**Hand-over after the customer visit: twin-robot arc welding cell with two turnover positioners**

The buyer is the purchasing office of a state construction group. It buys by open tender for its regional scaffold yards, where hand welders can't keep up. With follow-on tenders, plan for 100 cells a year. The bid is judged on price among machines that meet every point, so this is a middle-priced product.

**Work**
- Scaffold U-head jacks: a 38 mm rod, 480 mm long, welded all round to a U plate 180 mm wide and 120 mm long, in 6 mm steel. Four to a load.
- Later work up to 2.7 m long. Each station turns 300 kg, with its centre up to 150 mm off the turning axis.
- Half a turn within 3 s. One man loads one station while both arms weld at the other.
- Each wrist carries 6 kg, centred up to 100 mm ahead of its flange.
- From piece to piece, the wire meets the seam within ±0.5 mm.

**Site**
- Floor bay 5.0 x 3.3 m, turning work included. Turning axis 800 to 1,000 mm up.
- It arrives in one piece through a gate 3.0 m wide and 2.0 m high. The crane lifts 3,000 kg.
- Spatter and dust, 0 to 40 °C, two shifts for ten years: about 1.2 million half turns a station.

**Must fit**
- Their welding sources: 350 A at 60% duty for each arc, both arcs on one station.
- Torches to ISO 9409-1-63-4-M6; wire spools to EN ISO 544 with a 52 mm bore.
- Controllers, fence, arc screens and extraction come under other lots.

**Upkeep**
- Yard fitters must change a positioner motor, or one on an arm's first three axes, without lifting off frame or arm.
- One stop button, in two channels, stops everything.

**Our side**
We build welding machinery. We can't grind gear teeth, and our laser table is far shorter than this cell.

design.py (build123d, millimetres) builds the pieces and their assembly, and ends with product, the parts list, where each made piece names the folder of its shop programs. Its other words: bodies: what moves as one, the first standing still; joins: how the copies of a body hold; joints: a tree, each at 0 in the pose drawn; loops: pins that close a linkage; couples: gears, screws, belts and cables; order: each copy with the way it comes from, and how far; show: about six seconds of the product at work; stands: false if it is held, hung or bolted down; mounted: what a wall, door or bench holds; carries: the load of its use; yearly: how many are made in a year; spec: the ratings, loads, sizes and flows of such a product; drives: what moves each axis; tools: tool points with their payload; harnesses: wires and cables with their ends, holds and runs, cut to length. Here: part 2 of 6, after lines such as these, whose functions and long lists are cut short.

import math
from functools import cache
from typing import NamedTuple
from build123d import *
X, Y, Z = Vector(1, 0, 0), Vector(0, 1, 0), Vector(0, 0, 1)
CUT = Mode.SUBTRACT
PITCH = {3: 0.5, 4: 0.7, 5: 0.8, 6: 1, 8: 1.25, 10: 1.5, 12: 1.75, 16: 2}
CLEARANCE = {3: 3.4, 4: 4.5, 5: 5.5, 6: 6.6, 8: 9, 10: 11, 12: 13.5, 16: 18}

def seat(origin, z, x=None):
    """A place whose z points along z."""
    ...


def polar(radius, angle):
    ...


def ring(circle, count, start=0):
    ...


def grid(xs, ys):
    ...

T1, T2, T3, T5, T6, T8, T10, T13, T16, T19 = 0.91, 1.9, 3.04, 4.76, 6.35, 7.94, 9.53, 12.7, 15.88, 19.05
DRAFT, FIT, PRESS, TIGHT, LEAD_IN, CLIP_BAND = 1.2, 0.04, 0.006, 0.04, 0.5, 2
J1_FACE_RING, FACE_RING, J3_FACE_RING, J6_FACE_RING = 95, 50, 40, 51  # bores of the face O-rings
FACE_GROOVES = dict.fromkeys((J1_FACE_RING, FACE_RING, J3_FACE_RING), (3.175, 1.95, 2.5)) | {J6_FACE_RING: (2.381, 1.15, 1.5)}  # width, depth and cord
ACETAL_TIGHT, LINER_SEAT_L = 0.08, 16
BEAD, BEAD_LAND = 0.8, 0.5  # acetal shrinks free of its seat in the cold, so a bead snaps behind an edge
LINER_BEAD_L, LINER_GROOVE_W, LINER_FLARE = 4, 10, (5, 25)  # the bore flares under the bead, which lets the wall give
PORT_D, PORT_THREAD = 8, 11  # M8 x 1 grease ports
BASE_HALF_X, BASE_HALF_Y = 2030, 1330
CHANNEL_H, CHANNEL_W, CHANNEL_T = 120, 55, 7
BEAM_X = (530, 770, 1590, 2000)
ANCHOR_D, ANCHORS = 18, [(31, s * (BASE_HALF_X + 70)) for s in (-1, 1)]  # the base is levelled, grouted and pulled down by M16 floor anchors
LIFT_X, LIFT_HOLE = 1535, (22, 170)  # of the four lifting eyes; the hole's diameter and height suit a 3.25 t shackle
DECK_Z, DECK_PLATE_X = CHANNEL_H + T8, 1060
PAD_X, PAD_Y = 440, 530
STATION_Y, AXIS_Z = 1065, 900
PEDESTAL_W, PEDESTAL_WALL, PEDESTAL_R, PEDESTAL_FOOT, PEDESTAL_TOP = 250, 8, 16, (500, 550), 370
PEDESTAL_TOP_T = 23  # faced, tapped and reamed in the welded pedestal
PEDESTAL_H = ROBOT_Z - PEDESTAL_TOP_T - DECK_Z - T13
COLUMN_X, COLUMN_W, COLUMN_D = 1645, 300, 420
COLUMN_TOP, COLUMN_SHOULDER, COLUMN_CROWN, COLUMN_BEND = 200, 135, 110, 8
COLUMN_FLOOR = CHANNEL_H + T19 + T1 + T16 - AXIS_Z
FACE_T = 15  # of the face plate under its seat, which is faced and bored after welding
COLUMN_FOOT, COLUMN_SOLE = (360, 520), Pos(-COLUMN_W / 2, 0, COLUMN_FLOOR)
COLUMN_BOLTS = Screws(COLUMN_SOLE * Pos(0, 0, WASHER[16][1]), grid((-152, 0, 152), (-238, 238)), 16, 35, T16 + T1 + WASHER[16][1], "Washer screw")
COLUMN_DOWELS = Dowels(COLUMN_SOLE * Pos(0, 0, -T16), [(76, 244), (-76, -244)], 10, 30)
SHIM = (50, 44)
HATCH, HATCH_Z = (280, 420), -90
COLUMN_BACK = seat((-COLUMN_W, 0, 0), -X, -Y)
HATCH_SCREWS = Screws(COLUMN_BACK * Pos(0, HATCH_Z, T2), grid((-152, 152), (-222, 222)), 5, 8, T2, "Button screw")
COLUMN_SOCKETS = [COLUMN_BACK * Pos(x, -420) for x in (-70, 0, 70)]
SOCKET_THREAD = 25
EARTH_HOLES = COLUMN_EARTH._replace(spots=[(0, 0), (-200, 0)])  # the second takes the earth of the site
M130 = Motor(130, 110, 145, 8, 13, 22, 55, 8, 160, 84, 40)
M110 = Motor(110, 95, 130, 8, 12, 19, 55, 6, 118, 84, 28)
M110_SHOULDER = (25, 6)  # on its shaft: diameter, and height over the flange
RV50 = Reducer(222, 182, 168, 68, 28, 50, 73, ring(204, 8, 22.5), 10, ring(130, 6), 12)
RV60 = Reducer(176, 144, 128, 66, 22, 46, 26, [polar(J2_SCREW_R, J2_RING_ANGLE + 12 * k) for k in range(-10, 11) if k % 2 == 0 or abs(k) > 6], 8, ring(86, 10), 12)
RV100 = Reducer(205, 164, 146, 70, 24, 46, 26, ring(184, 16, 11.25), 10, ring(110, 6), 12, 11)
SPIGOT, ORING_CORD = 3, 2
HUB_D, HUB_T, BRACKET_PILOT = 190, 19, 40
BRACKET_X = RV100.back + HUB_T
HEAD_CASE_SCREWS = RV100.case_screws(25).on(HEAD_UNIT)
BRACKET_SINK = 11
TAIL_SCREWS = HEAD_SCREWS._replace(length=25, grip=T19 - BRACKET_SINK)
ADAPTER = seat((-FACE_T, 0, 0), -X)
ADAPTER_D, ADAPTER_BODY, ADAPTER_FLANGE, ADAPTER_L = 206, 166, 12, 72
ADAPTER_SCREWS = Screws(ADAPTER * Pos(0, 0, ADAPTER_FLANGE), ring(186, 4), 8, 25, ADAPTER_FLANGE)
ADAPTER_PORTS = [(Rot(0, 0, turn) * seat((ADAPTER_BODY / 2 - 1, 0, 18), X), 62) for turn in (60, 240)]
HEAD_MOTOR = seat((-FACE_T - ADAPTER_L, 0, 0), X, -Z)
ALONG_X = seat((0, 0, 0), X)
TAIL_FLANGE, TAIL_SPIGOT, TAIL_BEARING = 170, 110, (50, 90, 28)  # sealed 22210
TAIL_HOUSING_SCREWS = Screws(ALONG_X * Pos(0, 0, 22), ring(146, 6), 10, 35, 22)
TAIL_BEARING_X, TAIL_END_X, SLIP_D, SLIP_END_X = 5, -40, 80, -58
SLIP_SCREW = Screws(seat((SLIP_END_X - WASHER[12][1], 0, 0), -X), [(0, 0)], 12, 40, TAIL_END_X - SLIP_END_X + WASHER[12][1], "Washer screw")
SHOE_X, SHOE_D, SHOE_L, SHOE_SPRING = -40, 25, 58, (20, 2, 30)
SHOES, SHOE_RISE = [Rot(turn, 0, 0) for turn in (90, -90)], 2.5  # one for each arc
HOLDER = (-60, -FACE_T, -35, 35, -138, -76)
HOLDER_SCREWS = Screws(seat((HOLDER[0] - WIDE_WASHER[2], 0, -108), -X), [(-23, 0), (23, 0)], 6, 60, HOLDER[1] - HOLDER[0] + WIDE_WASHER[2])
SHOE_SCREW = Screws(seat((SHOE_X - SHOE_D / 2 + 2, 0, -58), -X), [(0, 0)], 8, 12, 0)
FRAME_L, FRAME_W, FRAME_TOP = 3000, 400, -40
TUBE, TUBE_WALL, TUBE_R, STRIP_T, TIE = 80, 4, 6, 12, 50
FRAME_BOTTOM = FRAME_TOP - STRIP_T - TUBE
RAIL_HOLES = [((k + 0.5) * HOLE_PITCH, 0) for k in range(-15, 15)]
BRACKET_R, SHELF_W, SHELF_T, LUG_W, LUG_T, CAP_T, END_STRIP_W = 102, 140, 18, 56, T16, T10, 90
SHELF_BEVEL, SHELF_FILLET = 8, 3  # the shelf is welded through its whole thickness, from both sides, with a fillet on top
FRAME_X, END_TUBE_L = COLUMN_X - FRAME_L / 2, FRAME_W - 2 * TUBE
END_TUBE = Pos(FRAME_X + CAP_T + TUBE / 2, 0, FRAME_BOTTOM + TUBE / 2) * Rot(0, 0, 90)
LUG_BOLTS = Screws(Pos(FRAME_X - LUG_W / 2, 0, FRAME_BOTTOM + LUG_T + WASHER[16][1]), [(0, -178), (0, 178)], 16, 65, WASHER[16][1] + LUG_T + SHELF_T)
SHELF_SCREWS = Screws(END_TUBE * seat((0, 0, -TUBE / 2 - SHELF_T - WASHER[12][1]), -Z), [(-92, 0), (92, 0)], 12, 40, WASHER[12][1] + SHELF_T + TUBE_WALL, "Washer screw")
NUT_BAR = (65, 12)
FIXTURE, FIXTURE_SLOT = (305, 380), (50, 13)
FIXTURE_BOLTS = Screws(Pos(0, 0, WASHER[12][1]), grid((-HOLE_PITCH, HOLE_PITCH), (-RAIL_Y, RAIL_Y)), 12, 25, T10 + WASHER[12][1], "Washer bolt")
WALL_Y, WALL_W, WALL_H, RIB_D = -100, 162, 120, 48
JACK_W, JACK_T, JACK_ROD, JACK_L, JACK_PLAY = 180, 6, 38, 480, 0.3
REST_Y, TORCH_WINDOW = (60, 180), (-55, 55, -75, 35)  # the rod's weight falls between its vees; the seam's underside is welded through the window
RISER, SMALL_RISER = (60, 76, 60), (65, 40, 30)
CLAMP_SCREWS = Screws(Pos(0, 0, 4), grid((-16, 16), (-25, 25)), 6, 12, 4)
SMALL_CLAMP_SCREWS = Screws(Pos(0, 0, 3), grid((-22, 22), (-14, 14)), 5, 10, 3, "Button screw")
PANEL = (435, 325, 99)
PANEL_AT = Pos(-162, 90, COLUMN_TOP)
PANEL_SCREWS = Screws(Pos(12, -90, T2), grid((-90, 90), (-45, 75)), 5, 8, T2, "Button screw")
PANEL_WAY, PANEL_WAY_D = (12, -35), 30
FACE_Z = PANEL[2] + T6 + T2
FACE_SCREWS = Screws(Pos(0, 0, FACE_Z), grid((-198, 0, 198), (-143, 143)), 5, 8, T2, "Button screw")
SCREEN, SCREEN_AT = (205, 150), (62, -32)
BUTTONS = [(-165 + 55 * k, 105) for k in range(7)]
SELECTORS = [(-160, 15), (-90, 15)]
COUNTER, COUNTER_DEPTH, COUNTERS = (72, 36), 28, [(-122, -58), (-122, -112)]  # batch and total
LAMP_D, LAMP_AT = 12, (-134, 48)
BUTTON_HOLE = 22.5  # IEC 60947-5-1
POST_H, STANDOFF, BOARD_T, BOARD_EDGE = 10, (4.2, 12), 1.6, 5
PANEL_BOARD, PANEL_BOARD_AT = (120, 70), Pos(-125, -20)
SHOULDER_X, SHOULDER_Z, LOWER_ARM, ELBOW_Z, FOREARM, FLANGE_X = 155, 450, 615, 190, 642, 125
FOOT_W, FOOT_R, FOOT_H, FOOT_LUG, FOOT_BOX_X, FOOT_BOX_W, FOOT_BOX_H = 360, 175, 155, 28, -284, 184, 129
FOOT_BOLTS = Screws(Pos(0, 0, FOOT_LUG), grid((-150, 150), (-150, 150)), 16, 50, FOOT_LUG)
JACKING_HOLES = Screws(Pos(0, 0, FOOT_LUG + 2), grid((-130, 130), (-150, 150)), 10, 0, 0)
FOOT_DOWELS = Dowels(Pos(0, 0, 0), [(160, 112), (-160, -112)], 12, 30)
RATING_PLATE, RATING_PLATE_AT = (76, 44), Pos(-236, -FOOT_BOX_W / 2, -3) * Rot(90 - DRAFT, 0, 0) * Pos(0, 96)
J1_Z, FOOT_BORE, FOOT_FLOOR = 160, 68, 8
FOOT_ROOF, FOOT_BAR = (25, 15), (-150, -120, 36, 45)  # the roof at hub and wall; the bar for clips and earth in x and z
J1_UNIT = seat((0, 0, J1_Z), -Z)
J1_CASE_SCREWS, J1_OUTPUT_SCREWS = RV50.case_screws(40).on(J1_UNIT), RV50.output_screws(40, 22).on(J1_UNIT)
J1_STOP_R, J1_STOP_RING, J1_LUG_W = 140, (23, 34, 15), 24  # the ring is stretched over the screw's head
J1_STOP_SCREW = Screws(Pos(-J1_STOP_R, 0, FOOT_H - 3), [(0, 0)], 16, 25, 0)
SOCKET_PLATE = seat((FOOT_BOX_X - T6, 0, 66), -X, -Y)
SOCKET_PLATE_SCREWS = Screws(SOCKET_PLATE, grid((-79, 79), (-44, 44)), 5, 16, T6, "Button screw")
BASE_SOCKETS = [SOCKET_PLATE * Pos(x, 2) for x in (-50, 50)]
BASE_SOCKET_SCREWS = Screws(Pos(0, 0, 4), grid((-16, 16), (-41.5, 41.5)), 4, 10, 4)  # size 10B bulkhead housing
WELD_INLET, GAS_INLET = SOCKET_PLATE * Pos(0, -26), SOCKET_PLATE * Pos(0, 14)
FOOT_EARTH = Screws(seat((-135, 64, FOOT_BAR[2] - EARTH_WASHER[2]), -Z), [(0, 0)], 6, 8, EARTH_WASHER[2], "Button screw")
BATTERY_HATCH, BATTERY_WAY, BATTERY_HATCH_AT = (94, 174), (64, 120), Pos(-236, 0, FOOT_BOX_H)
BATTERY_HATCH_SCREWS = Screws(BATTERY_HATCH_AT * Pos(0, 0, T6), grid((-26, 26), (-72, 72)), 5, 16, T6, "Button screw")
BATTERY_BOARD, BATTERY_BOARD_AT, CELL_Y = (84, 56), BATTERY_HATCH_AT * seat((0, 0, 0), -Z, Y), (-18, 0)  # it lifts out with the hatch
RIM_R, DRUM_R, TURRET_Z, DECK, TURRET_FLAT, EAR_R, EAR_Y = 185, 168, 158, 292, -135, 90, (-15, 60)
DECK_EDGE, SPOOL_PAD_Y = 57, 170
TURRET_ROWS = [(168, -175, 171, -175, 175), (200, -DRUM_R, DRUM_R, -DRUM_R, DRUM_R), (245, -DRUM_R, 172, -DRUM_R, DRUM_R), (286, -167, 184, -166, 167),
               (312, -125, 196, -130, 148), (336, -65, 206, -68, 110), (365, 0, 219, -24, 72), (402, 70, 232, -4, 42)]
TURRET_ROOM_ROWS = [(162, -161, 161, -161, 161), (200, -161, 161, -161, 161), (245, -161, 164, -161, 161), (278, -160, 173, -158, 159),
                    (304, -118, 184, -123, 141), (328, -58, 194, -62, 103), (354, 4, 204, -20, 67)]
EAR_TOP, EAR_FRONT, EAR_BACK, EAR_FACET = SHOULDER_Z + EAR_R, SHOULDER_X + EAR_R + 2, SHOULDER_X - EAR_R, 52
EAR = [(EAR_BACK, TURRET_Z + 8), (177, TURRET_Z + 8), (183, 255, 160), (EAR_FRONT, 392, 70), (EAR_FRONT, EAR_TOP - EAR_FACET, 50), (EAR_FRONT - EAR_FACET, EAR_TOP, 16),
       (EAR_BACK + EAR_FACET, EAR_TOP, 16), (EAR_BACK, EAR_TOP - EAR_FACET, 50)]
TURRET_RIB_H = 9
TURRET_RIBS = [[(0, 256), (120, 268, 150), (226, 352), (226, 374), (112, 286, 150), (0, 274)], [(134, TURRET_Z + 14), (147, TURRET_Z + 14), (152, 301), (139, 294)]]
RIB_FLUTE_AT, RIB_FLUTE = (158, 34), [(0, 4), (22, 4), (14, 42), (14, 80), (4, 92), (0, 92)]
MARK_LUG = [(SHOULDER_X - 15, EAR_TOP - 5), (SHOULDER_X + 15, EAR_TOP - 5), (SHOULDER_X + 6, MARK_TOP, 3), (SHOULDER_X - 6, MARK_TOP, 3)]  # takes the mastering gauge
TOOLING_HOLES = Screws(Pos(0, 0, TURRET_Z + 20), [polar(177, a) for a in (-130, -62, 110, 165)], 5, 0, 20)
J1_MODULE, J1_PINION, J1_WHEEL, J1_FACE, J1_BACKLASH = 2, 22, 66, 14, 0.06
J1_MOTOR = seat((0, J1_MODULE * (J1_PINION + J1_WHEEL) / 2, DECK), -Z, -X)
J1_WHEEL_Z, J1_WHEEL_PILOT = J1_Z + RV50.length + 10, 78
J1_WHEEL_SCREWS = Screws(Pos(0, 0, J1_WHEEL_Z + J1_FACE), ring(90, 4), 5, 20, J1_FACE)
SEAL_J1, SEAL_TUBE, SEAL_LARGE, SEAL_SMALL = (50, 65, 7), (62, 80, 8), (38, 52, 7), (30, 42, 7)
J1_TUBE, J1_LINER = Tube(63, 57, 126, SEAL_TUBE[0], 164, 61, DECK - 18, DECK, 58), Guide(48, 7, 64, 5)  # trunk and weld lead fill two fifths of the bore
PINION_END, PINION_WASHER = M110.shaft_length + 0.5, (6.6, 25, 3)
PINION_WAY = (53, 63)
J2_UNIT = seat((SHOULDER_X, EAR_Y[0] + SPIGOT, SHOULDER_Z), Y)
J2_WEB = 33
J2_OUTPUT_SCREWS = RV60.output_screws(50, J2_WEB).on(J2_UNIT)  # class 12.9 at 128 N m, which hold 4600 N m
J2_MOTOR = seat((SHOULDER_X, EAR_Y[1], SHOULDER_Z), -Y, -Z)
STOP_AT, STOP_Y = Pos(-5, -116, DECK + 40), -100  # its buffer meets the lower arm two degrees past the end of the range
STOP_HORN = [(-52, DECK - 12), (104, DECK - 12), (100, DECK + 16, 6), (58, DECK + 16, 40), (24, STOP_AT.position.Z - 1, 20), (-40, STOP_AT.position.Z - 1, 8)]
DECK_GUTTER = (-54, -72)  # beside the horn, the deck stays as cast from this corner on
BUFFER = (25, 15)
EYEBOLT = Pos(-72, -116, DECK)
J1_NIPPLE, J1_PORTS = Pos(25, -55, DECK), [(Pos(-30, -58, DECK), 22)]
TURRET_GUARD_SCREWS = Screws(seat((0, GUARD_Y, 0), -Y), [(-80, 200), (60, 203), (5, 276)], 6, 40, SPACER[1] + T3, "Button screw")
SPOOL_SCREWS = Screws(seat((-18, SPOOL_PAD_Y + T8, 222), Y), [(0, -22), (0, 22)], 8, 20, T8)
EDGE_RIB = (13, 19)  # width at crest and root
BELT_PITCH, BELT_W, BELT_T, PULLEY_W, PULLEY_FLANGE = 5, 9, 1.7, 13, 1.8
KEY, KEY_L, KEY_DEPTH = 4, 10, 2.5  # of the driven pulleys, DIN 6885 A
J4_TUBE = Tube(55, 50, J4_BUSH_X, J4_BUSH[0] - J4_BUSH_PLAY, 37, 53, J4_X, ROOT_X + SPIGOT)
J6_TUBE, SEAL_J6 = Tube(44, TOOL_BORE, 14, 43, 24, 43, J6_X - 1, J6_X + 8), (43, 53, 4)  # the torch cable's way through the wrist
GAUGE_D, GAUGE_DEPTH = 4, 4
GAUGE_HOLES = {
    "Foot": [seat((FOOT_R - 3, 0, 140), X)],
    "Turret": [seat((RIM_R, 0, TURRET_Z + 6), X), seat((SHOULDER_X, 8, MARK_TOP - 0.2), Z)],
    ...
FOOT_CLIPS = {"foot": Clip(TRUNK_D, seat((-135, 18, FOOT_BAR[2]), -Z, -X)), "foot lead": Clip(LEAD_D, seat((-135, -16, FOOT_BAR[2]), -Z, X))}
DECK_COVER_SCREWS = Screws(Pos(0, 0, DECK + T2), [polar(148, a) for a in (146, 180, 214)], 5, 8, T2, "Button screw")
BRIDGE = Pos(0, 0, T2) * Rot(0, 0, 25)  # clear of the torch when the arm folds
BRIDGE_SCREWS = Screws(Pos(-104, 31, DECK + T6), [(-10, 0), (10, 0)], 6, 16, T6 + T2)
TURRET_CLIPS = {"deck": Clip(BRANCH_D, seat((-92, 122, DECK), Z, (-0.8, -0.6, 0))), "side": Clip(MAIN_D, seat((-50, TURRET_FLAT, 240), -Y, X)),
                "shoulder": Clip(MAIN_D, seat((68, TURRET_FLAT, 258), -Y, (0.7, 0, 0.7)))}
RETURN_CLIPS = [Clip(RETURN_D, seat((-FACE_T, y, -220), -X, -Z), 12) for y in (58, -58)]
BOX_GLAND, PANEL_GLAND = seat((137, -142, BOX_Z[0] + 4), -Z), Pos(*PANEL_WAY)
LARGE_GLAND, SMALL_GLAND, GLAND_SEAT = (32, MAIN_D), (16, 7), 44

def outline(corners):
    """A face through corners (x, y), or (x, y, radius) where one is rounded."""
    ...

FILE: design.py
def wrap(circles):
    """The face inside a band laid anticlockwise round circles (x, y, radius); it passes a negative radius on the inside."""
    normals, turns = [], []
    for a, b in zip(circles, circles[1:] + circles[:1]):
        normals.append(math.degrees(math.atan2(b[1] - a[1], b[0] - a[0]) - math.acos((a[2] - b[2]) / math.dist(a[:2], b[:2]))))
    for k, (x, y, r) in enumerate(circles):
        swing = (normals[k] - normals[k - 1]) % math.copysign(360, r)
        turns.append(tuple(Vector(x, y) + Vector(polar(r, normals[k - 1] + swing * f)) for f in (0, 0.5, 1)))
    return closed(turns)


def closed(turns):
    edges = []
    for turn, after in zip(turns, turns[1:] + turns[:1]):
        if len(turn) == 3:
            edges.append(Edge.make_three_point_arc(*turn))
        if (after[0] - turn[-1]).length > 1e-6:
            edges.append(Edge.make_line(turn[-1], after[0]))
    face = Face(Wire(edges))
    return face if face.normal_at().Z > 0 else -face


def oblong(x0, x1, y0, y1, r=0):
    return outline([(x0, y0, r), (x1, y0, r), (x1, y1, r), (x0, y1, r)])


def centred(w, h, r=0, at=(0, 0)):
    return oblong(at[0] - w / 2, at[0] + w / 2, at[1] - h / 2, at[1] + h / 2, r)


def disc(r, at=(0, 0)):
    return Face(Wire.make_circle(r, Plane((*at, 0))))


def bent(points, t, r):
    """The section of a sheet that lies left of the line through points, with inner bend radius r."""
    line = [Vector(p) for p in points]
    lefts = [Z.cross(b - a).normalized() for a, b in zip(line, line[1:])]
    near, far = [], []
    for p, a, b in zip(line, lefts[:1] + lefts, lefts + lefts[-1:]):
        turn, q = a.cross(b).Z, p + (a + b) * (t / (1 + a.dot(b)))
        radii = (0, 0) if abs(turn) < 1e-6 else (r + t, r) if turn > 0 else (r, r + t)
        near.append((p.X, p.Y, radii[0]))
        far.append((q.X, q.Y, radii[1]))
    return outline(near + far[::-1])


FLAT, SIDE = Location(), seat((0, 0, 0), -Y)


def slab(sketch, z0, z1, place=FLAT, mode=Mode.ADD):
    extrude(place * Pos(0, 0, z0) * sketch, z1 - z0, dir=Plane(place).z_dir, mode=mode)


def side_slab(sketch, y0, y1, mode=Mode.ADD):
    """A sketch in x and z, from y0 to y1."""
    slab(sketch, -y0, -y1, SIDE, mode)


def block(x0, x1, y0, y1, z0, z1, r=0, mode=Mode.ADD):
    slab(oblong(x0, x1, y0, y1, r), z0, z1, mode=mode)


def rods(d, z0, z1, place=FLAT, spots=((0, 0),), mode=Mode.ADD):
    with Locations(*[place * Pos(x, y, (z0 + z1) / 2) for x, y in spots]):
        Cylinder(d / 2, abs(z1 - z0), mode=mode)


def bores(d, z0, z1, place=FLAT, spots=((0, 0),)):
    rods(d, z0, z1, place, spots, CUT)


def turned(profile, place=FLAT, mode=Mode.ADD):
    """Revolves corners (diameter, z) about the z of place."""
    plane = Plane(place)
    revolve(place * SIDE * outline([(c[0] / 2, *c[1:]) for c in profile]), Axis(plane.origin, plane.z_dir), mode=mode)


def register(d, mouth, floor, place=FLAT):
    """A locating bore with a lead-in at its mouth."""
    way = math.copysign(LEAD_IN, floor - mouth)
    turned([(0, mouth), (d + 2 * LEAD_IN, mouth), (d, mouth + way), (d, floor), (0, floor)], place, CUT)


def boss(sketch, z0, z1, edge=0, place=FLAT, draft=DRAFT, mode=Mode.ADD):
    """A cast pad that rises from z0 to z1 with draft and a rounded edge."""
    face = sketch if z1 > z0 else -sketch
    pad = Solid.extrude_taper(face, (0, 0, z1 - z0), draft)
    if edge:
        pad = pad.fillet(edge, pad.faces().sort_by(Axis.Z)[-1 if z1 > z0 else 0].edges())
    add(place * Pos(0, 0, z0) * pad, mode=mode)


def side_boss(sketch, parting, *ends, edge=0, draft=DRAFT, mode=Mode.ADD):
    """A cast pad of a sketch in x and z, drawn from the parting to each y of ends."""
    for y in ends:
        boss(sketch, -parting, -y, edge, SIDE, draft, mode)


def eased(rows, count):
    """Rows at even steps, on curves that pass through the given ones and never overshoot them."""
    rates = [[(v - u) / (b[0] - a[0]) for u, v in zip(a, b)] for a, b in zip(rows, rows[1:])]
    slopes = [rates[0], *([2 * p * q / (p + q) if p * q > 0 else 0 for p, q in zip(a, b)] for a, b in zip(rates, rates[1:])), rates[-1]]
    for i in range(count):
        s = rows[0][0] + (rows[-1][0] - rows[0][0]) * i / (count - 1)
        k = max(j for j in range(len(rows) - 1) if rows[j][0] <= s)
        h = rows[k + 1][0] - rows[k][0]
        t = (s - rows[k][0]) / h
        yield [(1 + 2 * t) * (1 - t) ** 2 * a + t * (1 - t) ** 2 * h * p + t * t * (3 - 2 * t) * b + t * t * (t - 1) * h * q
               for a, b, p, q in zip(rows[k], rows[k + 1], slopes[k], slopes[k + 1])]


def flowing(rows, parting, along, across, count=22):
    """Lofts rounded sections, drafted from the parting in y. Two more sizes in a row are the heights of ribs along the edges of its two sides."""
    sections, lean = [], math.tan(math.radians(DRAFT))
    for s, u0, u1, y0, y1, r, *ribs in eased(rows, count):
        corners = []
        for a, b, y, way, rib in zip((u0, u1), (u1, u0), (y0, y1), (1, -1), ribs or (0, 0)):
            crest = y - way * rib
            inset = abs(crest - parting) * lean
            flank = [(inset, crest, r), (EDGE_RIB[0], crest, r), (EDGE_RIB[1], y, r)] if rib else [(inset, crest, r)]
            corners += [(a, parting), *[(a + way * u, *rest) for u, *rest in flank], *[(b - way * u, *rest) for u, *rest in flank[::-1]]]
        sections.append(seat(along * s, across.cross(Y), across) * outline(corners))
    loft(sections)


def swelling(rows, grow=0, count=26):
    """Lofts level ovals through rows (z, back, front, right side, left side), each larger all round by grow. They are longest in y = 0."""
    sections, handle = [], 4 * (math.sqrt(2) - 1) / 3
    for z, x0, x1, y0, y1 in eased(rows, count):
        mid, half = Vector((x0 + x1) / 2, 0, z), (x1 - x0) / 2 + grow
        tips = [X * half, Y * (y1 + grow), X * -half, Y * (y0 - grow)]
        sections.append(Face(Wire([Edge.make_bezier(mid + a, mid + a + b * handle, mid + b + a * handle, mid + b) for a, b in zip(tips, tips[1:] + tips[:1])])))
    loft(sections)


def clear(screws, sink=0):
    """Clearance holes, counterbored by sink."""
    bores(CLEARANCE[screws.d], -screws.grip, 0, screws.place, screws.spots)
    if sink:
        bores(*screws.counterbore, sink, screws.place, screws.spots)


def tap(screws, depth=None):
    bores(screws.d, -screws.grip - (depth or screws.depth), -screws.grip, screws.place, screws.spots)


def ream(dowels, depth):
    bores(dowels.d, 0, depth, dowels.place, dowels.spots)


def gauge_holes(piece):
    for place in GAUGE_HOLES[piece]:
        turned([(0, 1), (GAUGE_D, 1), (GAUGE_D, -GAUGE_DEPTH), (0, -GAUGE_DEPTH - 0.3 * GAUGE_D)], place, CUT)


def face_groove(bore, place=FLAT):
    width, depth, cord = FACE_GROOVES[bore]
    slab(disc((bore + cord + width) / 2) - disc((bore + cord - width) / 2), 0, depth, place, CUT)


def grease_ports(ports):
    for place, depth in ports:
        d = PORT_D - 1
        turned([(0, 2), (PORT_D, 2), (PORT_D, -PORT_THREAD), (d, -PORT_THREAD), (d, -depth), (0, -depth - 0.3 * d)], place, CUT)


def threads(screws):
    return [thread for spot in screws.spots for thread in tapped(screws.d, screws.depth, screws.place * Pos(*spot, -screws.grip))]


def tapped(d, depth, place, pitch=None):
    return [{"male": False, "d": d, "pitch": pitch or PITCH[d], "from": tuple(place.position), "to": tuple((place * Pos(0, 0, -depth)).position)}]


def stud(d, length, pitch=None, top=0):
    return [{"male": True, "d": d, "pitch": pitch or PITCH[d], "from": [0, 0, top], "to": [0, 0, top - length]}]


def key_top(keyed):
    """From the shaft's axis to the floor of the hub's keyway, DIN 6885."""
    return keyed.shaft / 2 + {4: 1.8, 5: 2.3, 6: 2.8, 8: 3.3}[keyed.key]


def keyed_bore(keyed, z0, z1, place=FLAT):
    bores(keyed.shaft, z0, z1, place)
    slab(oblong(0, key_top(keyed), -keyed.key / 2, keyed.key / 2), z0, z1, place, CUT)


def key_floor(keyed):
    """In a pulley's frame, where its key lies in the shaft."""
    return seat((keyed.shaft / 2 - KEY_DEPTH, 0, PULLEY_W / 2), X, Z)


def key_outline():
    return centred(KEY_L, KEY, KEY / 2)


def half_tooth(module, teeth, radius, backlash):
    """Half the angle that an involute tooth of 20 degrees takes up at a radius."""
    pressure, pitch = math.radians(20), module * teeth / 2
    here = math.acos(min(pitch * math.cos(pressure) / radius, 1))
    return math.degrees((math.pi * module / 2 - backlash) / (2 * pitch) + math.tan(pressure) - pressure - math.tan(here) + here)


def spur(module, teeth, backlash):
    pitch = module * teeth / 2
    root, tip = pitch - 1.25 * module, pitch + module
    low = max(pitch * math.cos(math.radians(20)), root + 0.3 * module)
    flank = [(r, half_tooth(module, teeth, r, backlash)) for r in (low, (low + tip) / 2, tip)]
    foot, turns = flank[0][1] + math.degrees(0.15 * module / root), []
    for k in range(teeth):
        mid = 360 * k / teeth
        turns += [(Vector(polar(root, mid - foot)),), tuple(Vector(polar(r, mid - a)) for r, a in flank),
                  tuple(Vector(polar(r, mid + a)) for r, a in flank[::-1]), (Vector(polar(root, mid + foot)),)]
    return closed(turns)


def box_tube(w, wall, r, z0, z1, place=FLAT):
    slab(centred(w, w, r), z0, z1, place)
    slab(centred(w - 2 * wall, w - 2 * wall, r - wall), z0, z1, place, CUT)


def hexagon(flats):
    return outline(ring(flats / math.cos(math.radians(30)), 6))


def octagon(flats, r):
    return outline([(*corner, r) for corner in ring(flats / math.cos(math.radians(22.5)), 8, 22.5)])


def board_spots(size):
    return grid(*[(BOARD_EDGE - s / 2, s / 2 - BOARD_EDGE) for s in size])


# ---------------------------------------------------------------- Base


def channel():
    """The section in x and z, its back on x = 0."""
    w, h, t = CHANNEL_W, CHANNEL_H, CHANNEL_T
    return outline([(0, 0), (w, 0), (w, t), (t, t), (t, h - t), (w, h - t), (w, h), (0, h)])


def make_side_rail():
    end = BASE_HALF_X + CHANNEL_H
    with BuildPart() as p:
        side_slab(channel(), -end, end)
        slab(outline([(-end, 0), (end, 0), (BASE_HALF_X, CHANNEL_H), (-BASE_HALF_X, CHANNEL_H)]), 0, CHANNEL_W, ALONG_X, Mode.INTERSECT)
        bores(ANCHOR_D, 0, CHANNEL_T, spots=ANCHORS)
    return p.part


def make_cross_beam():
    with BuildPart() as p:
        side_slab(channel(), CHANNEL_W - BASE_HALF_Y, BASE_HALF_Y - CHANNEL_W)
    return p.part


def make_lifting_eye():
    d, z = LIFT_HOLE
    with BuildPart() as p:  # lies flat on the side rail's web, with its hole above the deck
        side_slab(outline([(-50, 15), (50, 15), (50, z - 45), (35, z + 35, 30), (-35, z + 35, 30), (-50, z - 45)]), -T19, 0)
        bores(d, 0, T19, SIDE, [(0, z)])
    return p.part


def spine(pitch, tongues):
    """A rib under the deck's seam between two cross beams; a tongue reaches into an open channel to its web."""
    x, reach, low, high = (pitch - CHANNEL_W) / 2, CHANNEL_W - CHANNEL_T, CHANNEL_T + 5, CHANNEL_H - CHANNEL_T - 5
    plain, tongue = [(x, 0), (x, CHANNEL_H)], [(x, 0), (x, low), (x + reach, low), (x + reach, high), (x, high), (x, CHANNEL_H)]
    with BuildPart() as p:
        side_slab(outline(tongue + [(-u, z) for u, z in (tongue if tongues == 2 else plain)[::-1]]), -T10 / 2, T10 / 2)
    return p.part


def make_middle_spine():
    return spine(2 * BEAM_X[0], 2)


def make_pedestal_spine():
    return spine(BEAM_X[1] - BEAM_X[0], 1)


def make_outer_spine():
    return spine(BEAM_X[2] - BEAM_X[1], 1)


def make_deck_plate():
    with BuildPart() as p:  # the deck is laid in plates that fit the laser's table
        slab(centred(DECK_PLATE_X, BASE_HALF_Y), 0, T8)
    return p.part


def make_deck_end_plate():
    with BuildPart() as p:
        slab(centred(PAD_X, 2 * (BASE_HALF_Y - PAD_Y)), 0, T8)
    return p.part


def make_column_pad():
    with BuildPart() as p:
        slab(centred(PAD_X, PAD_Y, at=(COLUMN_X - BASE_HALF_X + PAD_X / 2, 0)), CHANNEL_H - AXIS_Z, CHANNEL_H + T19 - AXIS_Z)
        tap(COLUMN_BOLTS, T19)
        ream(COLUMN_DOWELS, -T1 - T19)
    return p.part


def make_column_shim():
    r = CLEARANCE[COLUMN_BOLTS.d] / 2
    with BuildPart() as p:  # of middle thickness; one is picked for each bolt and slid in round it, which sets height and tilt
        slab(centred(*SHIM, 4), -T1, 0)
        slab(oblong(-r, r, -SHIM[1], r, r), -T1, 0, mode=CUT)
    return p.part


def make_pedestal_foot():
    with BuildPart() as p:
        slab(centred(*PEDESTAL_FOOT, 5), 0, T13)
    return p.part


def make_pedestal_tube():
    with BuildPart() as p:
        box_tube(PEDESTAL_W, PEDESTAL_WALL, PEDESTAL_R, 0, PEDESTAL_H)
    return p.part


def make_pedestal_top():
    with BuildPart() as p:
        slab(centred(PEDESTAL_TOP, PEDESTAL_TOP, 20), -PEDESTAL_TOP_T, 0)
        bores(80, -PEDESTAL_TOP_T, 0)  # vent
        tap(FOOT_BOLTS, PEDESTAL_TOP_T)
        ream(FOOT_DOWELS, -FOOT_DOWELS.depth)
    return p.part


# ---------------------------------------------------------------- Columns


def column_outline():
    half, r = COLUMN_D / 2, COLUMN_BEND + T6
    return outline([(-half, COLUMN_FLOOR), (half, COLUMN_FLOOR), (half, COLUMN_SHOULDER, r), (COLUMN_CROWN, COLUMN_TOP, r),
                    (-COLUMN_CROWN, COLUMN_TOP, r), (-half, COLUMN_SHOULDER, r)])


def make_column_foot():
    with BuildPart() as p:
        slab(centred(*COLUMN_FOOT, 4), -T16, 0, COLUMN_SOLE)
        slab(centred(200, 320, 30), -T16, 0, COLUMN_SOLE, CUT)
        clear(COLUMN_BOLTS)
        ream(COLUMN_DOWELS, T16)
    return p.part


def make_column_wall():
    with BuildPart() as p:
        block(T6 - COLUMN_W, -FACE_T, -T6 / 2, T6 / 2, COLUMN_FLOOR, 0)
    return p.part


def make_column_roof():
    half = COLUMN_D / 2
    with BuildPart() as p:
        slab(bent([(half, 0), (half, COLUMN_SHOULDER), (COLUMN_CROWN, COLUMN_TOP), (-COLUMN_CROWN, COLUMN_TOP), (-half, COLUMN_SHOULDER), (-half, 0)],
                  T6, COLUMN_BEND), T6 - COLUMN_W, -FACE_T, ALONG_X)
    return p.part


def make_panel_roof():
    with BuildPart() as p:
        add(make_column_roof())
        tap(PANEL_SCREWS.on(PANEL_AT), T6)
        bores(SMALL_GLAND[0], -T6, 0, PANEL_AT * PANEL_GLAND)
    return p.part


def make_column_back():
    with BuildPart() as p:
        slab(column_outline(), -T6, 0, COLUMN_BACK)
        slab(centred(*HATCH, 20, (0, HATCH_Z)), -T6, 0, COLUMN_BACK, CUT)
        tap(HATCH_SCREWS, T6)
        for place in COLUMN_SOCKETS:
            bores(SOCKET_THREAD, -T6, 0, place)
    return p.part


def make_column_hatch():
    with BuildPart() as p:
        slab(centred(HATCH[0] + 48, HATCH[1] + 48, 10), -T2, 0, HATCH_SCREWS.place)
        clear(HATCH_SCREWS)
    return p.part


def face_plate(flange, pilot):
    slab(column_outline(), -FACE_T, T16 - FACE_T, ALONG_X)
    bores(flange + 4, 0, T16 - FACE_T, ALONG_X)
    register(pilot, 0, -FACE_T, ALONG_X)


def make_head_plate():
    with BuildPart() as p:
        face_plate(RV100.d, RV100.pilot)
        tap(HEAD_CASE_SCREWS, FACE_T)
        tap(ADAPTER_SCREWS, FACE_T)
        tap(EARTH_HOLES, T16)
    return p.part


def make_tail_plate():
    with BuildPart() as p:
        face_plate(TAIL_FLANGE, TAIL_SPIGOT)
        tap(TAIL_HOUSING_SCREWS, FACE_T)
        for shoe, clip in zip(SHOES, RETURN_CLIPS):
            tap(HOLDER_SCREWS.on(shoe), T16)
            tap(clip.screw, T16)
    return p.part

def make_motor_adapter():
    top, seal = ADAPTER_L, SEAL_LARGE[1]
    with BuildPart() as p:
        turned([(RV100.pilot + 1, 0), (ADAPTER_D - 1, 0), (ADAPTER_D, 0.5), (ADAPTER_D, ADAPTER_FLANGE), (ADAPTER_BODY, ADAPTER_FLANGE), (ADAPTER_BODY, top - 1),
                (ADAPTER_BODY - 2, top), (M130.pilot + 1, top), (M130.pilot, top - 0.5), (M130.pilot, 30), (seal + 1, 30), (seal, 29.5), (seal, 23),
                (44, 23), (44, 10), (RV100.pilot, 10), (RV100.pilot, 0.5)])
        clear(ADAPTER_SCREWS.on(ADAPTER.inverse()))
        tap(M130.screws(25).on(ADAPTER.inverse() * HEAD_MOTOR))
        grease_ports(ADAPTER_PORTS)
    return p.part


def head_hub_profile():
    pilot = BRACKET_PILOT - FIT
    return [(0, 0), (RV100.output, 0), (RV100.output, 0.5 - SPIGOT), (RV100.output + 1, -SPIGOT), (HUB_D - 2, -SPIGOT), (HUB_D, 1 - SPIGOT), (HUB_D, HUB_T - 1),
            (HUB_D - 2, HUB_T), (pilot, HUB_T), (pilot, HUB_T + 9), (pilot - 2, HUB_T + 10), (0, HUB_T + 10)]


def make_head_hub():
    with BuildPart() as p:
        turned(head_hub_profile())
        clear(RV100.output_screws(45, HUB_T))
        face_groove(FACE_RING)
    return p.part


def make_tail_housing():
    spigot, race = TAIL_SPIGOT - 0.2, TAIL_BEARING[1]
    with BuildPart() as p:  # the outer ring floats along the bore as the frame warms
        turned([(race + 2, -14), (spigot - 2, -14), (spigot, -13), (spigot, 0), (TAIL_FLANGE, 0), (TAIL_FLANGE, 21), (TAIL_FLANGE - 2, 22), (124, 22), (124, 41),
                (120, 43), (62, 43), (62, 36), (race, 36), (race, -13)])
        clear(TAIL_HOUSING_SCREWS.on(ALONG_X.inverse()))
    return p.part


def make_tail_shaft():
    d, pilot, shoulder = TAIL_BEARING[0] + 2 * PRESS, BRACKET_PILOT - FIT, TAIL_BEARING_X + TAIL_BEARING[2]
    with BuildPart() as p:
        turned([(0, TAIL_END_X), (d - 2, TAIL_END_X), (d, TAIL_END_X + 1), (d, shoulder), (60, shoulder), (60, RV100.back), (140, RV100.back), (140, BRACKET_X - 1),
                (138, BRACKET_X), (pilot, BRACKET_X), (pilot, BRACKET_X + 9), (pilot - 2, BRACKET_X + 10), (0, BRACKET_X + 10)])
        tap(TAIL_SCREWS.on(ALONG_X.inverse()), HUB_T)
        tap(SLIP_SCREW.on(ALONG_X.inverse()))
    return p.part


def make_return_ring():
    bore, nose = TAIL_BEARING[0] + 0.1, TAIL_BEARING_X - 0.3
    with BuildPart() as p:  # its floor is drawn onto the shaft's bare end and takes the weld current there; its nose stands off the bearing
        turned([(CLEARANCE[12], SLIP_END_X), (SLIP_D - 2, SLIP_END_X), (SLIP_D, SLIP_END_X + 1), (SLIP_D, -22), (60, -22), (60, nose),
                (bore + 1, nose), (bore, nose - 0.5), (bore, TAIL_END_X), (CLEARANCE[12], TAIL_END_X)])
    return p.part


def shoe_profile():
    d = SHOE_D - 0.2
    return [(0, SHOE_RISE), (d, SHOE_RISE), (d, 1 - SHOE_L), (d - 2, -SHOE_L), (0, -SHOE_L)]


def make_return_shoe():
    with BuildPart() as p:  # bedded to the ring, and run in graphite grease
        turned(shoe_profile())
        bores(SLIP_D, -SHOE_D, SHOE_D, ALONG_X, [(0, SLIP_D / 2)])
        block(-SHOE_D, 2 - SHOE_D / 2, -SHOE_D, SHOE_D, -SHOE_L, SHOE_RISE, mode=CUT)
        tap(SHOE_SCREW.on(Pos(-SHOE_X, 0, SLIP_D / 2)))
    return p.part


def make_shoe_holder():
    with BuildPart() as p:  # insulates the shoe from the column
        block(*HOLDER)
        register(SHOE_D, HOLDER[5], -SLIP_D / 2 - SHOE_L - SHOE_SPRING[2], Pos(SHOE_X, 0))
        clear(HOLDER_SCREWS)
    return p.part


def make_shoe_spring():
    d, wire, length = SHOE_SPRING
    with BuildPart() as p:
        rods(d, 0, length)
        bores(d - 2 * wire, 0, length)
    return p.part


# ---------------------------------------------------------------- Frames and fixtures


def make_drop_bracket():
    low = FRAME_BOTTOM - SHELF_T
    with BuildPart() as p:
        slab(outline([(-BRACKET_R, low), (BRACKET_R, low), (BRACKET_R, BRACKET_R, BRACKET_R), (-BRACKET_R, BRACKET_R, BRACKET_R)]), BRACKET_X, BRACKET_X + T19, ALONG_X)
        register(BRACKET_PILOT, BRACKET_X, BRACKET_X + T19, ALONG_X)
        clear(TAIL_SCREWS, BRACKET_SINK)
    return p.part


def shelf_outline():
    return oblong(BRACKET_X + T19, BRACKET_X + T19 + SHELF_W, -FRAME_W / 2 - 4, FRAME_W / 2 + 4, 4)


def shelf_seat():
    return oblong(BRACKET_X + T19 + SHELF_FILLET, BRACKET_X + T19 + SHELF_W, -FRAME_W / 2 - 4, FRAME_W / 2 + 4)


def make_bracket_shelf():
    root, low = BRACKET_X + T19, FRAME_BOTTOM - SHELF_T
    with BuildPart() as p:  # faced square to the bracket after welding, up to the fillet
        slab(shelf_outline(), low, low + T19)
        for z, way in ((low, 1), (low + T19, -1)):
            side_slab(outline([(root, z), (root + SHELF_BEVEL, z), (root, z + way * SHELF_BEVEL)]), -BRACKET_R, BRACKET_R, CUT)
        slab(shelf_seat(), FRAME_BOTTOM, low + T19, mode=CUT)
        clear(LUG_BOLTS)
        clear(SHELF_SCREWS)
    return p.part


def make_frame_lug():
    with BuildPart() as p:
        block(FRAME_X - LUG_W, FRAME_X, -FRAME_W / 2, FRAME_W / 2, FRAME_BOTTOM, FRAME_BOTTOM + LUG_T)
        clear(LUG_BOLTS)
    return p.part


def make_frame_rail():
    with BuildPart() as p:
        box_tube(TUBE, TUBE_WALL, TUBE_R, CAP_T - FRAME_L / 2, FRAME_L / 2 - CAP_T, ALONG_X)
        bores(14, 0, TUBE / 2, spots=RAIL_HOLES)
    return p.part


def make_frame_end():
    with BuildPart() as p:
        box_tube(TUBE, TUBE_WALL, TUBE_R, -END_TUBE_L / 2, END_TUBE_L / 2, ALONG_X)
        clear(SHELF_SCREWS.on(END_TUBE.inverse()))
    return p.part


def make_nut_bar():
    floor = TUBE_WALL - TUBE / 2
    with BuildPart() as p:  # on the end tube's floor, welded to both its walls from the open ends
        slab(centred(END_TUBE_L - 16, NUT_BAR[0]), floor, floor + NUT_BAR[1])
        tap(SHELF_SCREWS.on(END_TUBE.inverse()), NUT_BAR[1])
    return p.part


def make_frame_cap():
    with BuildPart() as p:
        slab(centred(FRAME_W, TUBE), 0, CAP_T, ALONG_X)
    return p.part


def make_frame_tie():
    with BuildPart() as p:
        box_tube(TIE, TUBE_WALL, TUBE_R, -END_TUBE_L / 2, END_TUBE_L / 2, ALONG_X)
    return p.part


def make_rail_strip():
    with BuildPart() as p:
        slab(centred(FRAME_L, TUBE), -STRIP_T, 0)
        bores(FIXTURE_BOLTS.d, -STRIP_T, 0, spots=RAIL_HOLES)
    return p.part


def make_end_strip():
    with BuildPart() as p:
        slab(centred(END_TUBE_L, END_STRIP_W), -STRIP_T, 0)
    return p.part


def make_fixture_plate():
    with BuildPart() as p:
        slab(centred(*FIXTURE, 3), -T10, 0)
        slab(oblong(*TORCH_WINDOW, 10), -T10, 0, mode=CUT)
        for spot in FIXTURE_BOLTS.spots:
            slab(centred(*FIXTURE_SLOT, FIXTURE_SLOT[1] / 2, spot), -T10, 0, mode=CUT)
    return p.part


def make_fixture_wall():
    with BuildPart() as p:
        side_slab(oblong(-WALL_W / 2, WALL_W / 2, 0, WALL_H), 0, T13)
        bores(20, -T13, 0, SIDE, [(0, 48)])
    return p.part


def make_fixture_rib():
    with BuildPart() as p:
        slab(outline([(0, 0), (0, WALL_H), (-14, WALL_H), (-36, 90), (-RIB_D, 0)]), -T13 / 2, T13 / 2, ALONG_X)
    return p.part


def make_rod_rest():
    vee = WALL_H / 2 - JACK_ROD / math.sqrt(2)
    with BuildPart() as p:
        side_slab(outline([(-28, 0), (28, 0), (28, vee + 22), (22, vee + 22), (0, vee, 3), (-22, vee + 22), (-28, vee + 22)]), -T10 / 2, T10 / 2)
    return p.part


def riser(size, screws):
    with BuildPart() as p:
        slab(centred(*size[:2]), -size[2], 0)
        tap(screws)
    return p.part


def make_clamp_riser():
    return riser(RISER, CLAMP_SCREWS)


def make_small_riser():
    return riser(SMALL_RISER, SMALL_CLAMP_SCREWS)


# ---------------------------------------------------------------- Operator panel


def make_panel_tray():
    w, d, h = PANEL
    with BuildPart() as p:
        slab(bent([(-d / 2, h), (-d / 2, 0), (d / 2, 0), (d / 2, h)], T2, 2), T2 - w / 2, w / 2 - T2, ALONG_X)
        clear(PANEL_SCREWS)
        bores(PANEL_WAY_D, 0, T2, spots=[PANEL_WAY])
        bores(STANDOFF[0], 0, T2, PANEL_BOARD_AT, board_spots(PANEL_BOARD))
    return p.part


def make_panel_end():
    _, d, h = PANEL
    with BuildPart() as p:
        slab(outline([(-d / 2, 0, 2 + T2), (d / 2, 0, 2 + T2), (d / 2, h), (-d / 2, h)]), -T2 / 2, T2 / 2, ALONG_X)
    return p.part


def make_panel_rim():
    w, d, h = PANEL
    with BuildPart() as p:
        slab(centred(w, d), h, h + T6)
        slab(centred(w - 56, d - 56, 6), h, h + T6, mode=CUT)
        tap(FACE_SCREWS, T6)
    return p.part


def make_panel_face():
    with BuildPart() as p:
        slab(centred(PANEL[0] - 20, PANEL[1] - 20, 6), FACE_Z - T2, FACE_Z)
        slab(centred(SCREEN[0] - 12, SCREEN[1] - 12, at=SCREEN_AT), FACE_Z - T2, FACE_Z, mode=CUT)
        for spot in COUNTERS:
            slab(centred(COUNTER[0] - 4, COUNTER[1] - 3, at=spot), FACE_Z - T2, FACE_Z, mode=CUT)  # IEC 61554
        bores(LAMP_D + 0.2, FACE_Z - T2, FACE_Z, spots=[LAMP_AT])
        bores(BUTTON_HOLE, FACE_Z - T2, FACE_Z, spots=BUTTONS + SELECTORS)
        clear(FACE_SCREWS)
    return p.part


def bare_board(size):
    with BuildPart() as p:
        slab(centred(*size), 0, BOARD_T)
        bores(3.2, 0, BOARD_T, spots=board_spots(size))
    return p.part


def make_panel_board():
    return bare_board(PANEL_BOARD)


def make_battery_board():
    with BuildPart() as p:
        add(bare_board(BATTERY_BOARD))
        bores(2.6, 0, BOARD_T, spots=[(23.25 * s, y - 6 * s) for s, y in grid((-1, 1), CELL_Y)])  # rivets of the AA holders
    return p.part


# ---------------------------------------------------------------- Foot and J1


@cache
def foot_skin():
    with BuildPart() as p:
        boss(centred(FOOT_W, FOOT_W, 28), -3, FOOT_LUG + 2, 3)
        boss(disc(FOOT_R), -3, FOOT_H, 6)
        boss(oblong(FOOT_BOX_X - 5, -100, -FOOT_BOX_W / 2, FOOT_BOX_W / 2, 4), -3, FOOT_BOX_H + 3)
        turned([(0, FOOT_H - 1), (212, FOOT_H - 1), (192, J1_Z + SPIGOT), (191, J1_Z + SPIGOT + 3), (0, J1_Z + SPIGOT + 3)])
    return p.part


@cache
def foot_room():
    hub, rim = (FOOT_H - t for t in FOOT_ROOF)
    with BuildPart() as p:
        turned([(0, -3), (332, -3), (326, rim, 12), (180, hub, 30), (0, hub)])
        slab(oblong(-81, 81, FOOT_FLOOR, FOOT_BOX_H - 10, 4), FOOT_BOX_X + 14, -100, ALONG_X)
        slab(oblong(-70, 70, 16, FOOT_BOX_H - 15, 8), FOOT_BOX_X - 10, -200, ALONG_X)
        side_slab(oblong(*FOOT_BAR, 3), -130, 130, CUT)
        block(-170, 20 - J1_STOP_R, -20, 20, hub - 3, FOOT_H, 12, CUT)
    return p.part


def make_foot():
    with BuildPart() as p:
        add(foot_skin())
        add(foot_room(), mode=CUT)
        block(-400, 400, -400, 400, -10, 0, mode=CUT)
        block(-400, FOOT_BOX_X, -200, 200, 0, 200, mode=CUT)
        bores(220, J1_Z + SPIGOT, J1_Z + 10)
        register(RV50.output, J1_Z + SPIGOT, J1_Z)
        register(SEAL_TUBE[1], 0, SEAL_TUBE[2], J1_UNIT)
        face_groove(J1_FACE_RING, J1_UNIT)
        bores(FOOT_BORE, 100, J1_Z)
        clear(FOOT_BOLTS, 3)
        tap(JACKING_HOLES, FOOT_LUG + 2)
        ream(FOOT_DOWELS, FOOT_DOWELS.depth)
        clear(J1_OUTPUT_SCREWS, 9)
        bores(J1_STOP_RING[1] + 2, 0, 4, J1_STOP_SCREW.place)
        tap(J1_STOP_SCREW, J1_STOP_SCREW.length)
        gauge_holes("Foot")
        tap(SOCKET_PLATE_SCREWS, 13)
        for screws in (FOOT_EARTH, *[clip.screw for clip in FOOT_CLIPS.values()]):
            tap(screws, FOOT_BAR[3] - FOOT_BAR[2])
        slab(hatch_seat(), 0, 5, BATTERY_HATCH_AT, CUT)
        slab(centred(*BATTERY_WAY, 8), -11, 0, BATTERY_HATCH_AT, CUT)
        tap(BATTERY_HATCH_SCREWS, 10)
    return p.part


def make_rating_plate():
    with BuildPart() as p:
        slab(centred(*RATING_PLATE, 2), 0, T1)
    return p.part


def hatch_seat():
    return centred(BATTERY_HATCH[0] + 14, FOOT_BOX_W, at=(-5, 0))


def make_battery_hatch():
    with BuildPart() as p:
        slab(centred(*BATTERY_HATCH, 5), 0, T6, BATTERY_HATCH_AT)
        clear(BATTERY_HATCH_SCREWS)
        bores(3, -T6, 0, BATTERY_BOARD_AT, board_spots(BATTERY_BOARD))
    return p.part


def make_socket_plate():
    with BuildPart() as p:
        slab(centred(176, 126, 6), -T6, 0, SOCKET_PLATE)
        clear(SOCKET_PLATE_SCREWS)
        for place in BASE_SOCKETS:
            slab(centred(35, 66, 2), -T6, 0, place, CUT)
            tap(BASE_SOCKET_SCREWS.on(place), T6)
        bores(SOCKET_THREAD, -T6, 0, WELD_INLET)
        bores(12, -T6, 0, GAS_INLET)
    return p.part


@cache
def turret_skin():
    with BuildPart() as bands:
        for rib in TURRET_RIBS:
            side_boss(outline(rib), 0, -RIM_R, RIM_R, draft=1.05)
    with BuildPart() as ribs:
        swelling(TURRET_ROWS, TURRET_RIB_H)
        add(bands.part, mode=Mode.INTERSECT)
    with BuildPart() as deck_and_wall:
        side_boss(outline([(-200, 150), (260, 150), (260, 420), (EAR_BACK + 2, 420), (EAR_BACK + 2, DECK + 52), (DECK_EDGE + 2, DECK + 6),
                           (-200, DECK + 6)]), 0, -200, 200)
    with BuildPart() as p:
        swelling(TURRET_ROWS)
        add(ribs.part)
        add(deck_and_wall.part, mode=Mode.INTERSECT)
        slab(outline([(DECK_GUTTER[1], DECK + 10), (DECK_GUTTER[1], DECK - 1), (-200, DECK - 4), (-200, DECK + 10)]), DECK_GUTTER[0], DECK_EDGE + 1, ALONG_X, CUT)
        side_boss(outline(STOP_HORN), STOP_Y, TURRET_FLAT - 2)
        boss(disc(14), -3, 2, place=STOP_AT)
        block(-200, 200, -200, TURRET_FLAT, TURRET_Z, 400, mode=CUT)
        turned([(0, TURRET_Z), (2 * RIM_R, TURRET_Z), (2 * RIM_R, TURRET_Z + 16, 5), (260, TURRET_Z + 24), (0, TURRET_Z + 24)])
        side_boss(outline(EAR), 0, EAR_Y[0] + 3, EAR_Y[1] - 5, edge=8)
        side_boss(outline(MARK_LUG), 0, -8, 36)
        side_boss(disc(76, (SHOULDER_X, SHOULDER_Z)), 0, EAR_Y[0] - 3)
        side_boss(centred(138, 138, 22, (SHOULDER_X, SHOULDER_Z)), 40, EAR_Y[1] + 3)
        boss(disc(M130.pilot / 2 - 3), -3, EAR_Y[1] - EAR_Y[0] - SPIGOT - J2_WEB - 3, 4, J2_MOTOR, 2, CUT)
        side_boss(oblong(-46, 10, 184, 278, 6), 150, SPOOL_PAD_Y + 3)
    return p.part


@cache
def turret_room():
    shoulder = J1_Z + RV50.back
    with BuildPart() as p:
        swelling(TURRET_ROOM_ROWS, count=22)
        side_slab(outline([(100, 200), (169, 200), (173, 257, 160), (226, 372, 10), (EAR_BACK + 9, 372, 10), (EAR_BACK + 9, 288)]), -3, 45)
        side_slab(oblong(-220, EAR_BACK + 11, DECK - 9, 420, 8), -200, 200, CUT)
        block(-200, 200, -200, TURRET_FLAT + 12, TURRET_Z, 400, mode=CUT)
        turned([(0, TURRET_Z), (352, TURRET_Z), (350, TURRET_Z + 9), (0, TURRET_Z + 10)])
        turned([(0, TURRET_Z), (2 * J1_STOP_R + 40, TURRET_Z), (2 * J1_STOP_R + 40, TURRET_Z + 12, 2), (0, TURRET_Z + 12)])
        for way in (-1, 1):
            turned(RIB_FLUTE, Pos(*polar(RIB_FLUTE_AT[0], way * RIB_FLUTE_AT[1]), TURRET_Z))
        turned([(0, shoulder - 3), (230, shoulder - 3), (230, 238, 8), (180, 240), (180, DECK - 6, 12), (0, DECK - 6)], mode=CUT)
        block(110, 180, -J1_LUG_W / 2, J1_LUG_W / 2, TURRET_Z, TURRET_Z + 26, mode=CUT)
        block(-60, 60, 28, 148, DECK - 22, DECK, 6, CUT)
        block(-90, -54, -140, -100, DECK - 22, DECK, 6, CUT)
        bores(72, 0, 70, J1_MOTOR)
        block(-32, -4, 150, 170, 188, 256, 4, CUT)
        turned([(0, TURRET_Z), (234, TURRET_Z), (234, shoulder - 3), (176, shoulder - 3), (176, shoulder + 17), (166, shoulder + 17), (166, DECK - 20, 8), (0, DECK - 20)])
    return p.part


def make_turret():
    with BuildPart() as p:
        add(turret_skin())
        add(turret_room(), mode=CUT)
        block(-200, DECK_EDGE, DECK_GUTTER[1] - 1, 200, DECK, DECK + 20, mode=CUT)
        block(-200, DECK_GUTTER[0] + 1, -200, 0, DECK, DECK + 20, mode=CUT)
        block(-100, 66, SPOOL_PAD_Y, 190, 183, 280, mode=CUT)
        bores(BUFFER[0] + 5, 0, 3, STOP_AT)
        bores(6, -14, 0, STOP_AT)
        # J1: reducer seat, tube, motor pilot and pinion way
        bores(RV50.d + 4, -RV50.back, -RV50.back + 5, J1_UNIT)
        register(RV50.pilot, -RV50.back, -RV50.length - 2, J1_UNIT)
        bores(J1_TUBE.d + 2, J1_TUBE.shoulder - 5, J1_TUBE.shoulder)
        register(J1_TUBE.seat, DECK, J1_TUBE.shoulder)
        register(M110.pilot, 0, 4, J1_MOTOR)
        register(SEAL_J1[1], 4, 18, J1_MOTOR)
        bores(PINION_WAY[0], 18, PINION_WAY[1], J1_MOTOR)
        tap(J1_CASE_SCREWS)
        tap(M110.screws(25).on(J1_MOTOR))
        # J2: carrier seat, seal and motor pilot
        bores(156, -SPIGOT - 5, -SPIGOT, J2_UNIT)
        register(RV60.output, -SPIGOT, 0, J2_UNIT)
        slab(centred(140, 140), -5, 0, J2_MOTOR, CUT)
        register(M130.pilot, EAR_Y[1] - EAR_Y[0] - SPIGOT, J2_WEB, J2_UNIT)
        register(SEAL_LARGE[1], J2_WEB, J2_WEB - SEAL_LARGE[2], J2_UNIT)
        bores(44, 0, J2_WEB, J2_UNIT)
        face_groove(FACE_RING, J2_UNIT)
        clear(J2_OUTPUT_SCREWS)
        tap(M130.screws(25).on(J2_MOTOR))
        for screws in (BRIDGE_SCREWS.on(BRIDGE), DECK_COVER_SCREWS, SPOOL_SCREWS, *[clip.screw for clip in TURRET_CLIPS.values()]):
            tap(screws)
        tap(TURRET_GUARD_SCREWS, 16)
        clear(TOOLING_HOLES)
        bores(10, -22, 0, EYEBOLT)
        bores(6, -22, 0, J1_NIPPLE)
        grease_ports(J1_PORTS)
        gauge_holes("Turret")
    return p.part


def pinion_hub():
    """From the motor's end: the land of the seal, and the neck in which the hob runs out."""
    land, back = SEAL_J1[0], M110_SHOULDER[1]
    return [(land - 1, back), (land, back + LEAD_IN), (land, 19), (land - 2, 22), (36, 22), (36, M110.shaft_length - J1_FACE - 2)]

def make_j1_pinion():
    end, hub = PINION_END, pinion_hub()
    with BuildPart() as p:
        slab(spur(J1_MODULE, J1_PINION, J1_BACKLASH), hub[-1][1], end)
        turned([(0, hub[0][1]), *hub, (0, hub[-1][1])])
        keyed_bore(M110, 0, end)
    return p.part


def make_j1_centre_gear():
    with BuildPart() as p:
        slab(spur(J1_MODULE, J1_WHEEL, J1_BACKLASH), 0, J1_FACE)
        register(J1_WHEEL_PILOT, 0, J1_FACE)
        clear(J1_WHEEL_SCREWS.on(Pos(0, 0, -J1_WHEEL_Z)))
    return p.part


def tube_profile(tube, stock=0):
    land, fit, liner = tube.land, tube.seat + TIGHT, tube.liner_seat
    mouth = [(liner + 0.6, 0), (liner, 1), (liner, LINER_SEAT_L), (tube.bore, LINER_SEAT_L + 1)] if liner else [(tube.bore + 1.2, 0), (tube.bore, 3)]
    if liner:
        edge = (tube.end - tube.start - LINER_GROOVE_W) / 2
        mouth += [(tube.bore, edge), (liner, edge)]
    return [(land - 0.8, tube.start), (land + stock, tube.start + 1.5), (land + stock, tube.land_end), (tube.d, tube.land_end + 1),
            (tube.d, tube.shoulder), (fit + stock, tube.shoulder), (fit + stock, tube.end - 1), (fit - 0.6, tube.end),
            *[(d, tube.end - z) for d, z in mouth], *[(d, tube.start + z) for d, z in mouth[::-1]]]


def guide_tube(tube):
    with BuildPart() as p:
        turned(tube_profile(tube))
    return p.part


def make_j1_cable_tube():
    return guide_tube(J1_TUBE)


def make_j4_cable_tube():
    return guide_tube(J4_TUBE)


def make_j6_cable_tube():
    return guide_tube(J6_TUBE)


def cable_guide(guide, shank, place=FLAT, flare=(1.6, 3)):
    """The collar stands behind z = 0 of place; shank is the corners of the outside from there on. The bore widens toward the far end by flare."""
    end = shank[-1][1]
    turned([(guide.bore, -guide.collar, guide.mouth), (guide.d - 1, -guide.collar), (guide.d, 0.5 - guide.collar), (guide.d, 0), *shank,
            (guide.bore + flare[0], end), (guide.bore, end - flare[1])], place)


def snap_bead(bore, back, end):
    """The corners of a bead that passes through this bore, from its square back to the end of its lead-in."""
    return [(bore + BEAD, back), (bore + BEAD, back + BEAD_LAND), (bore - 0.4, end)]
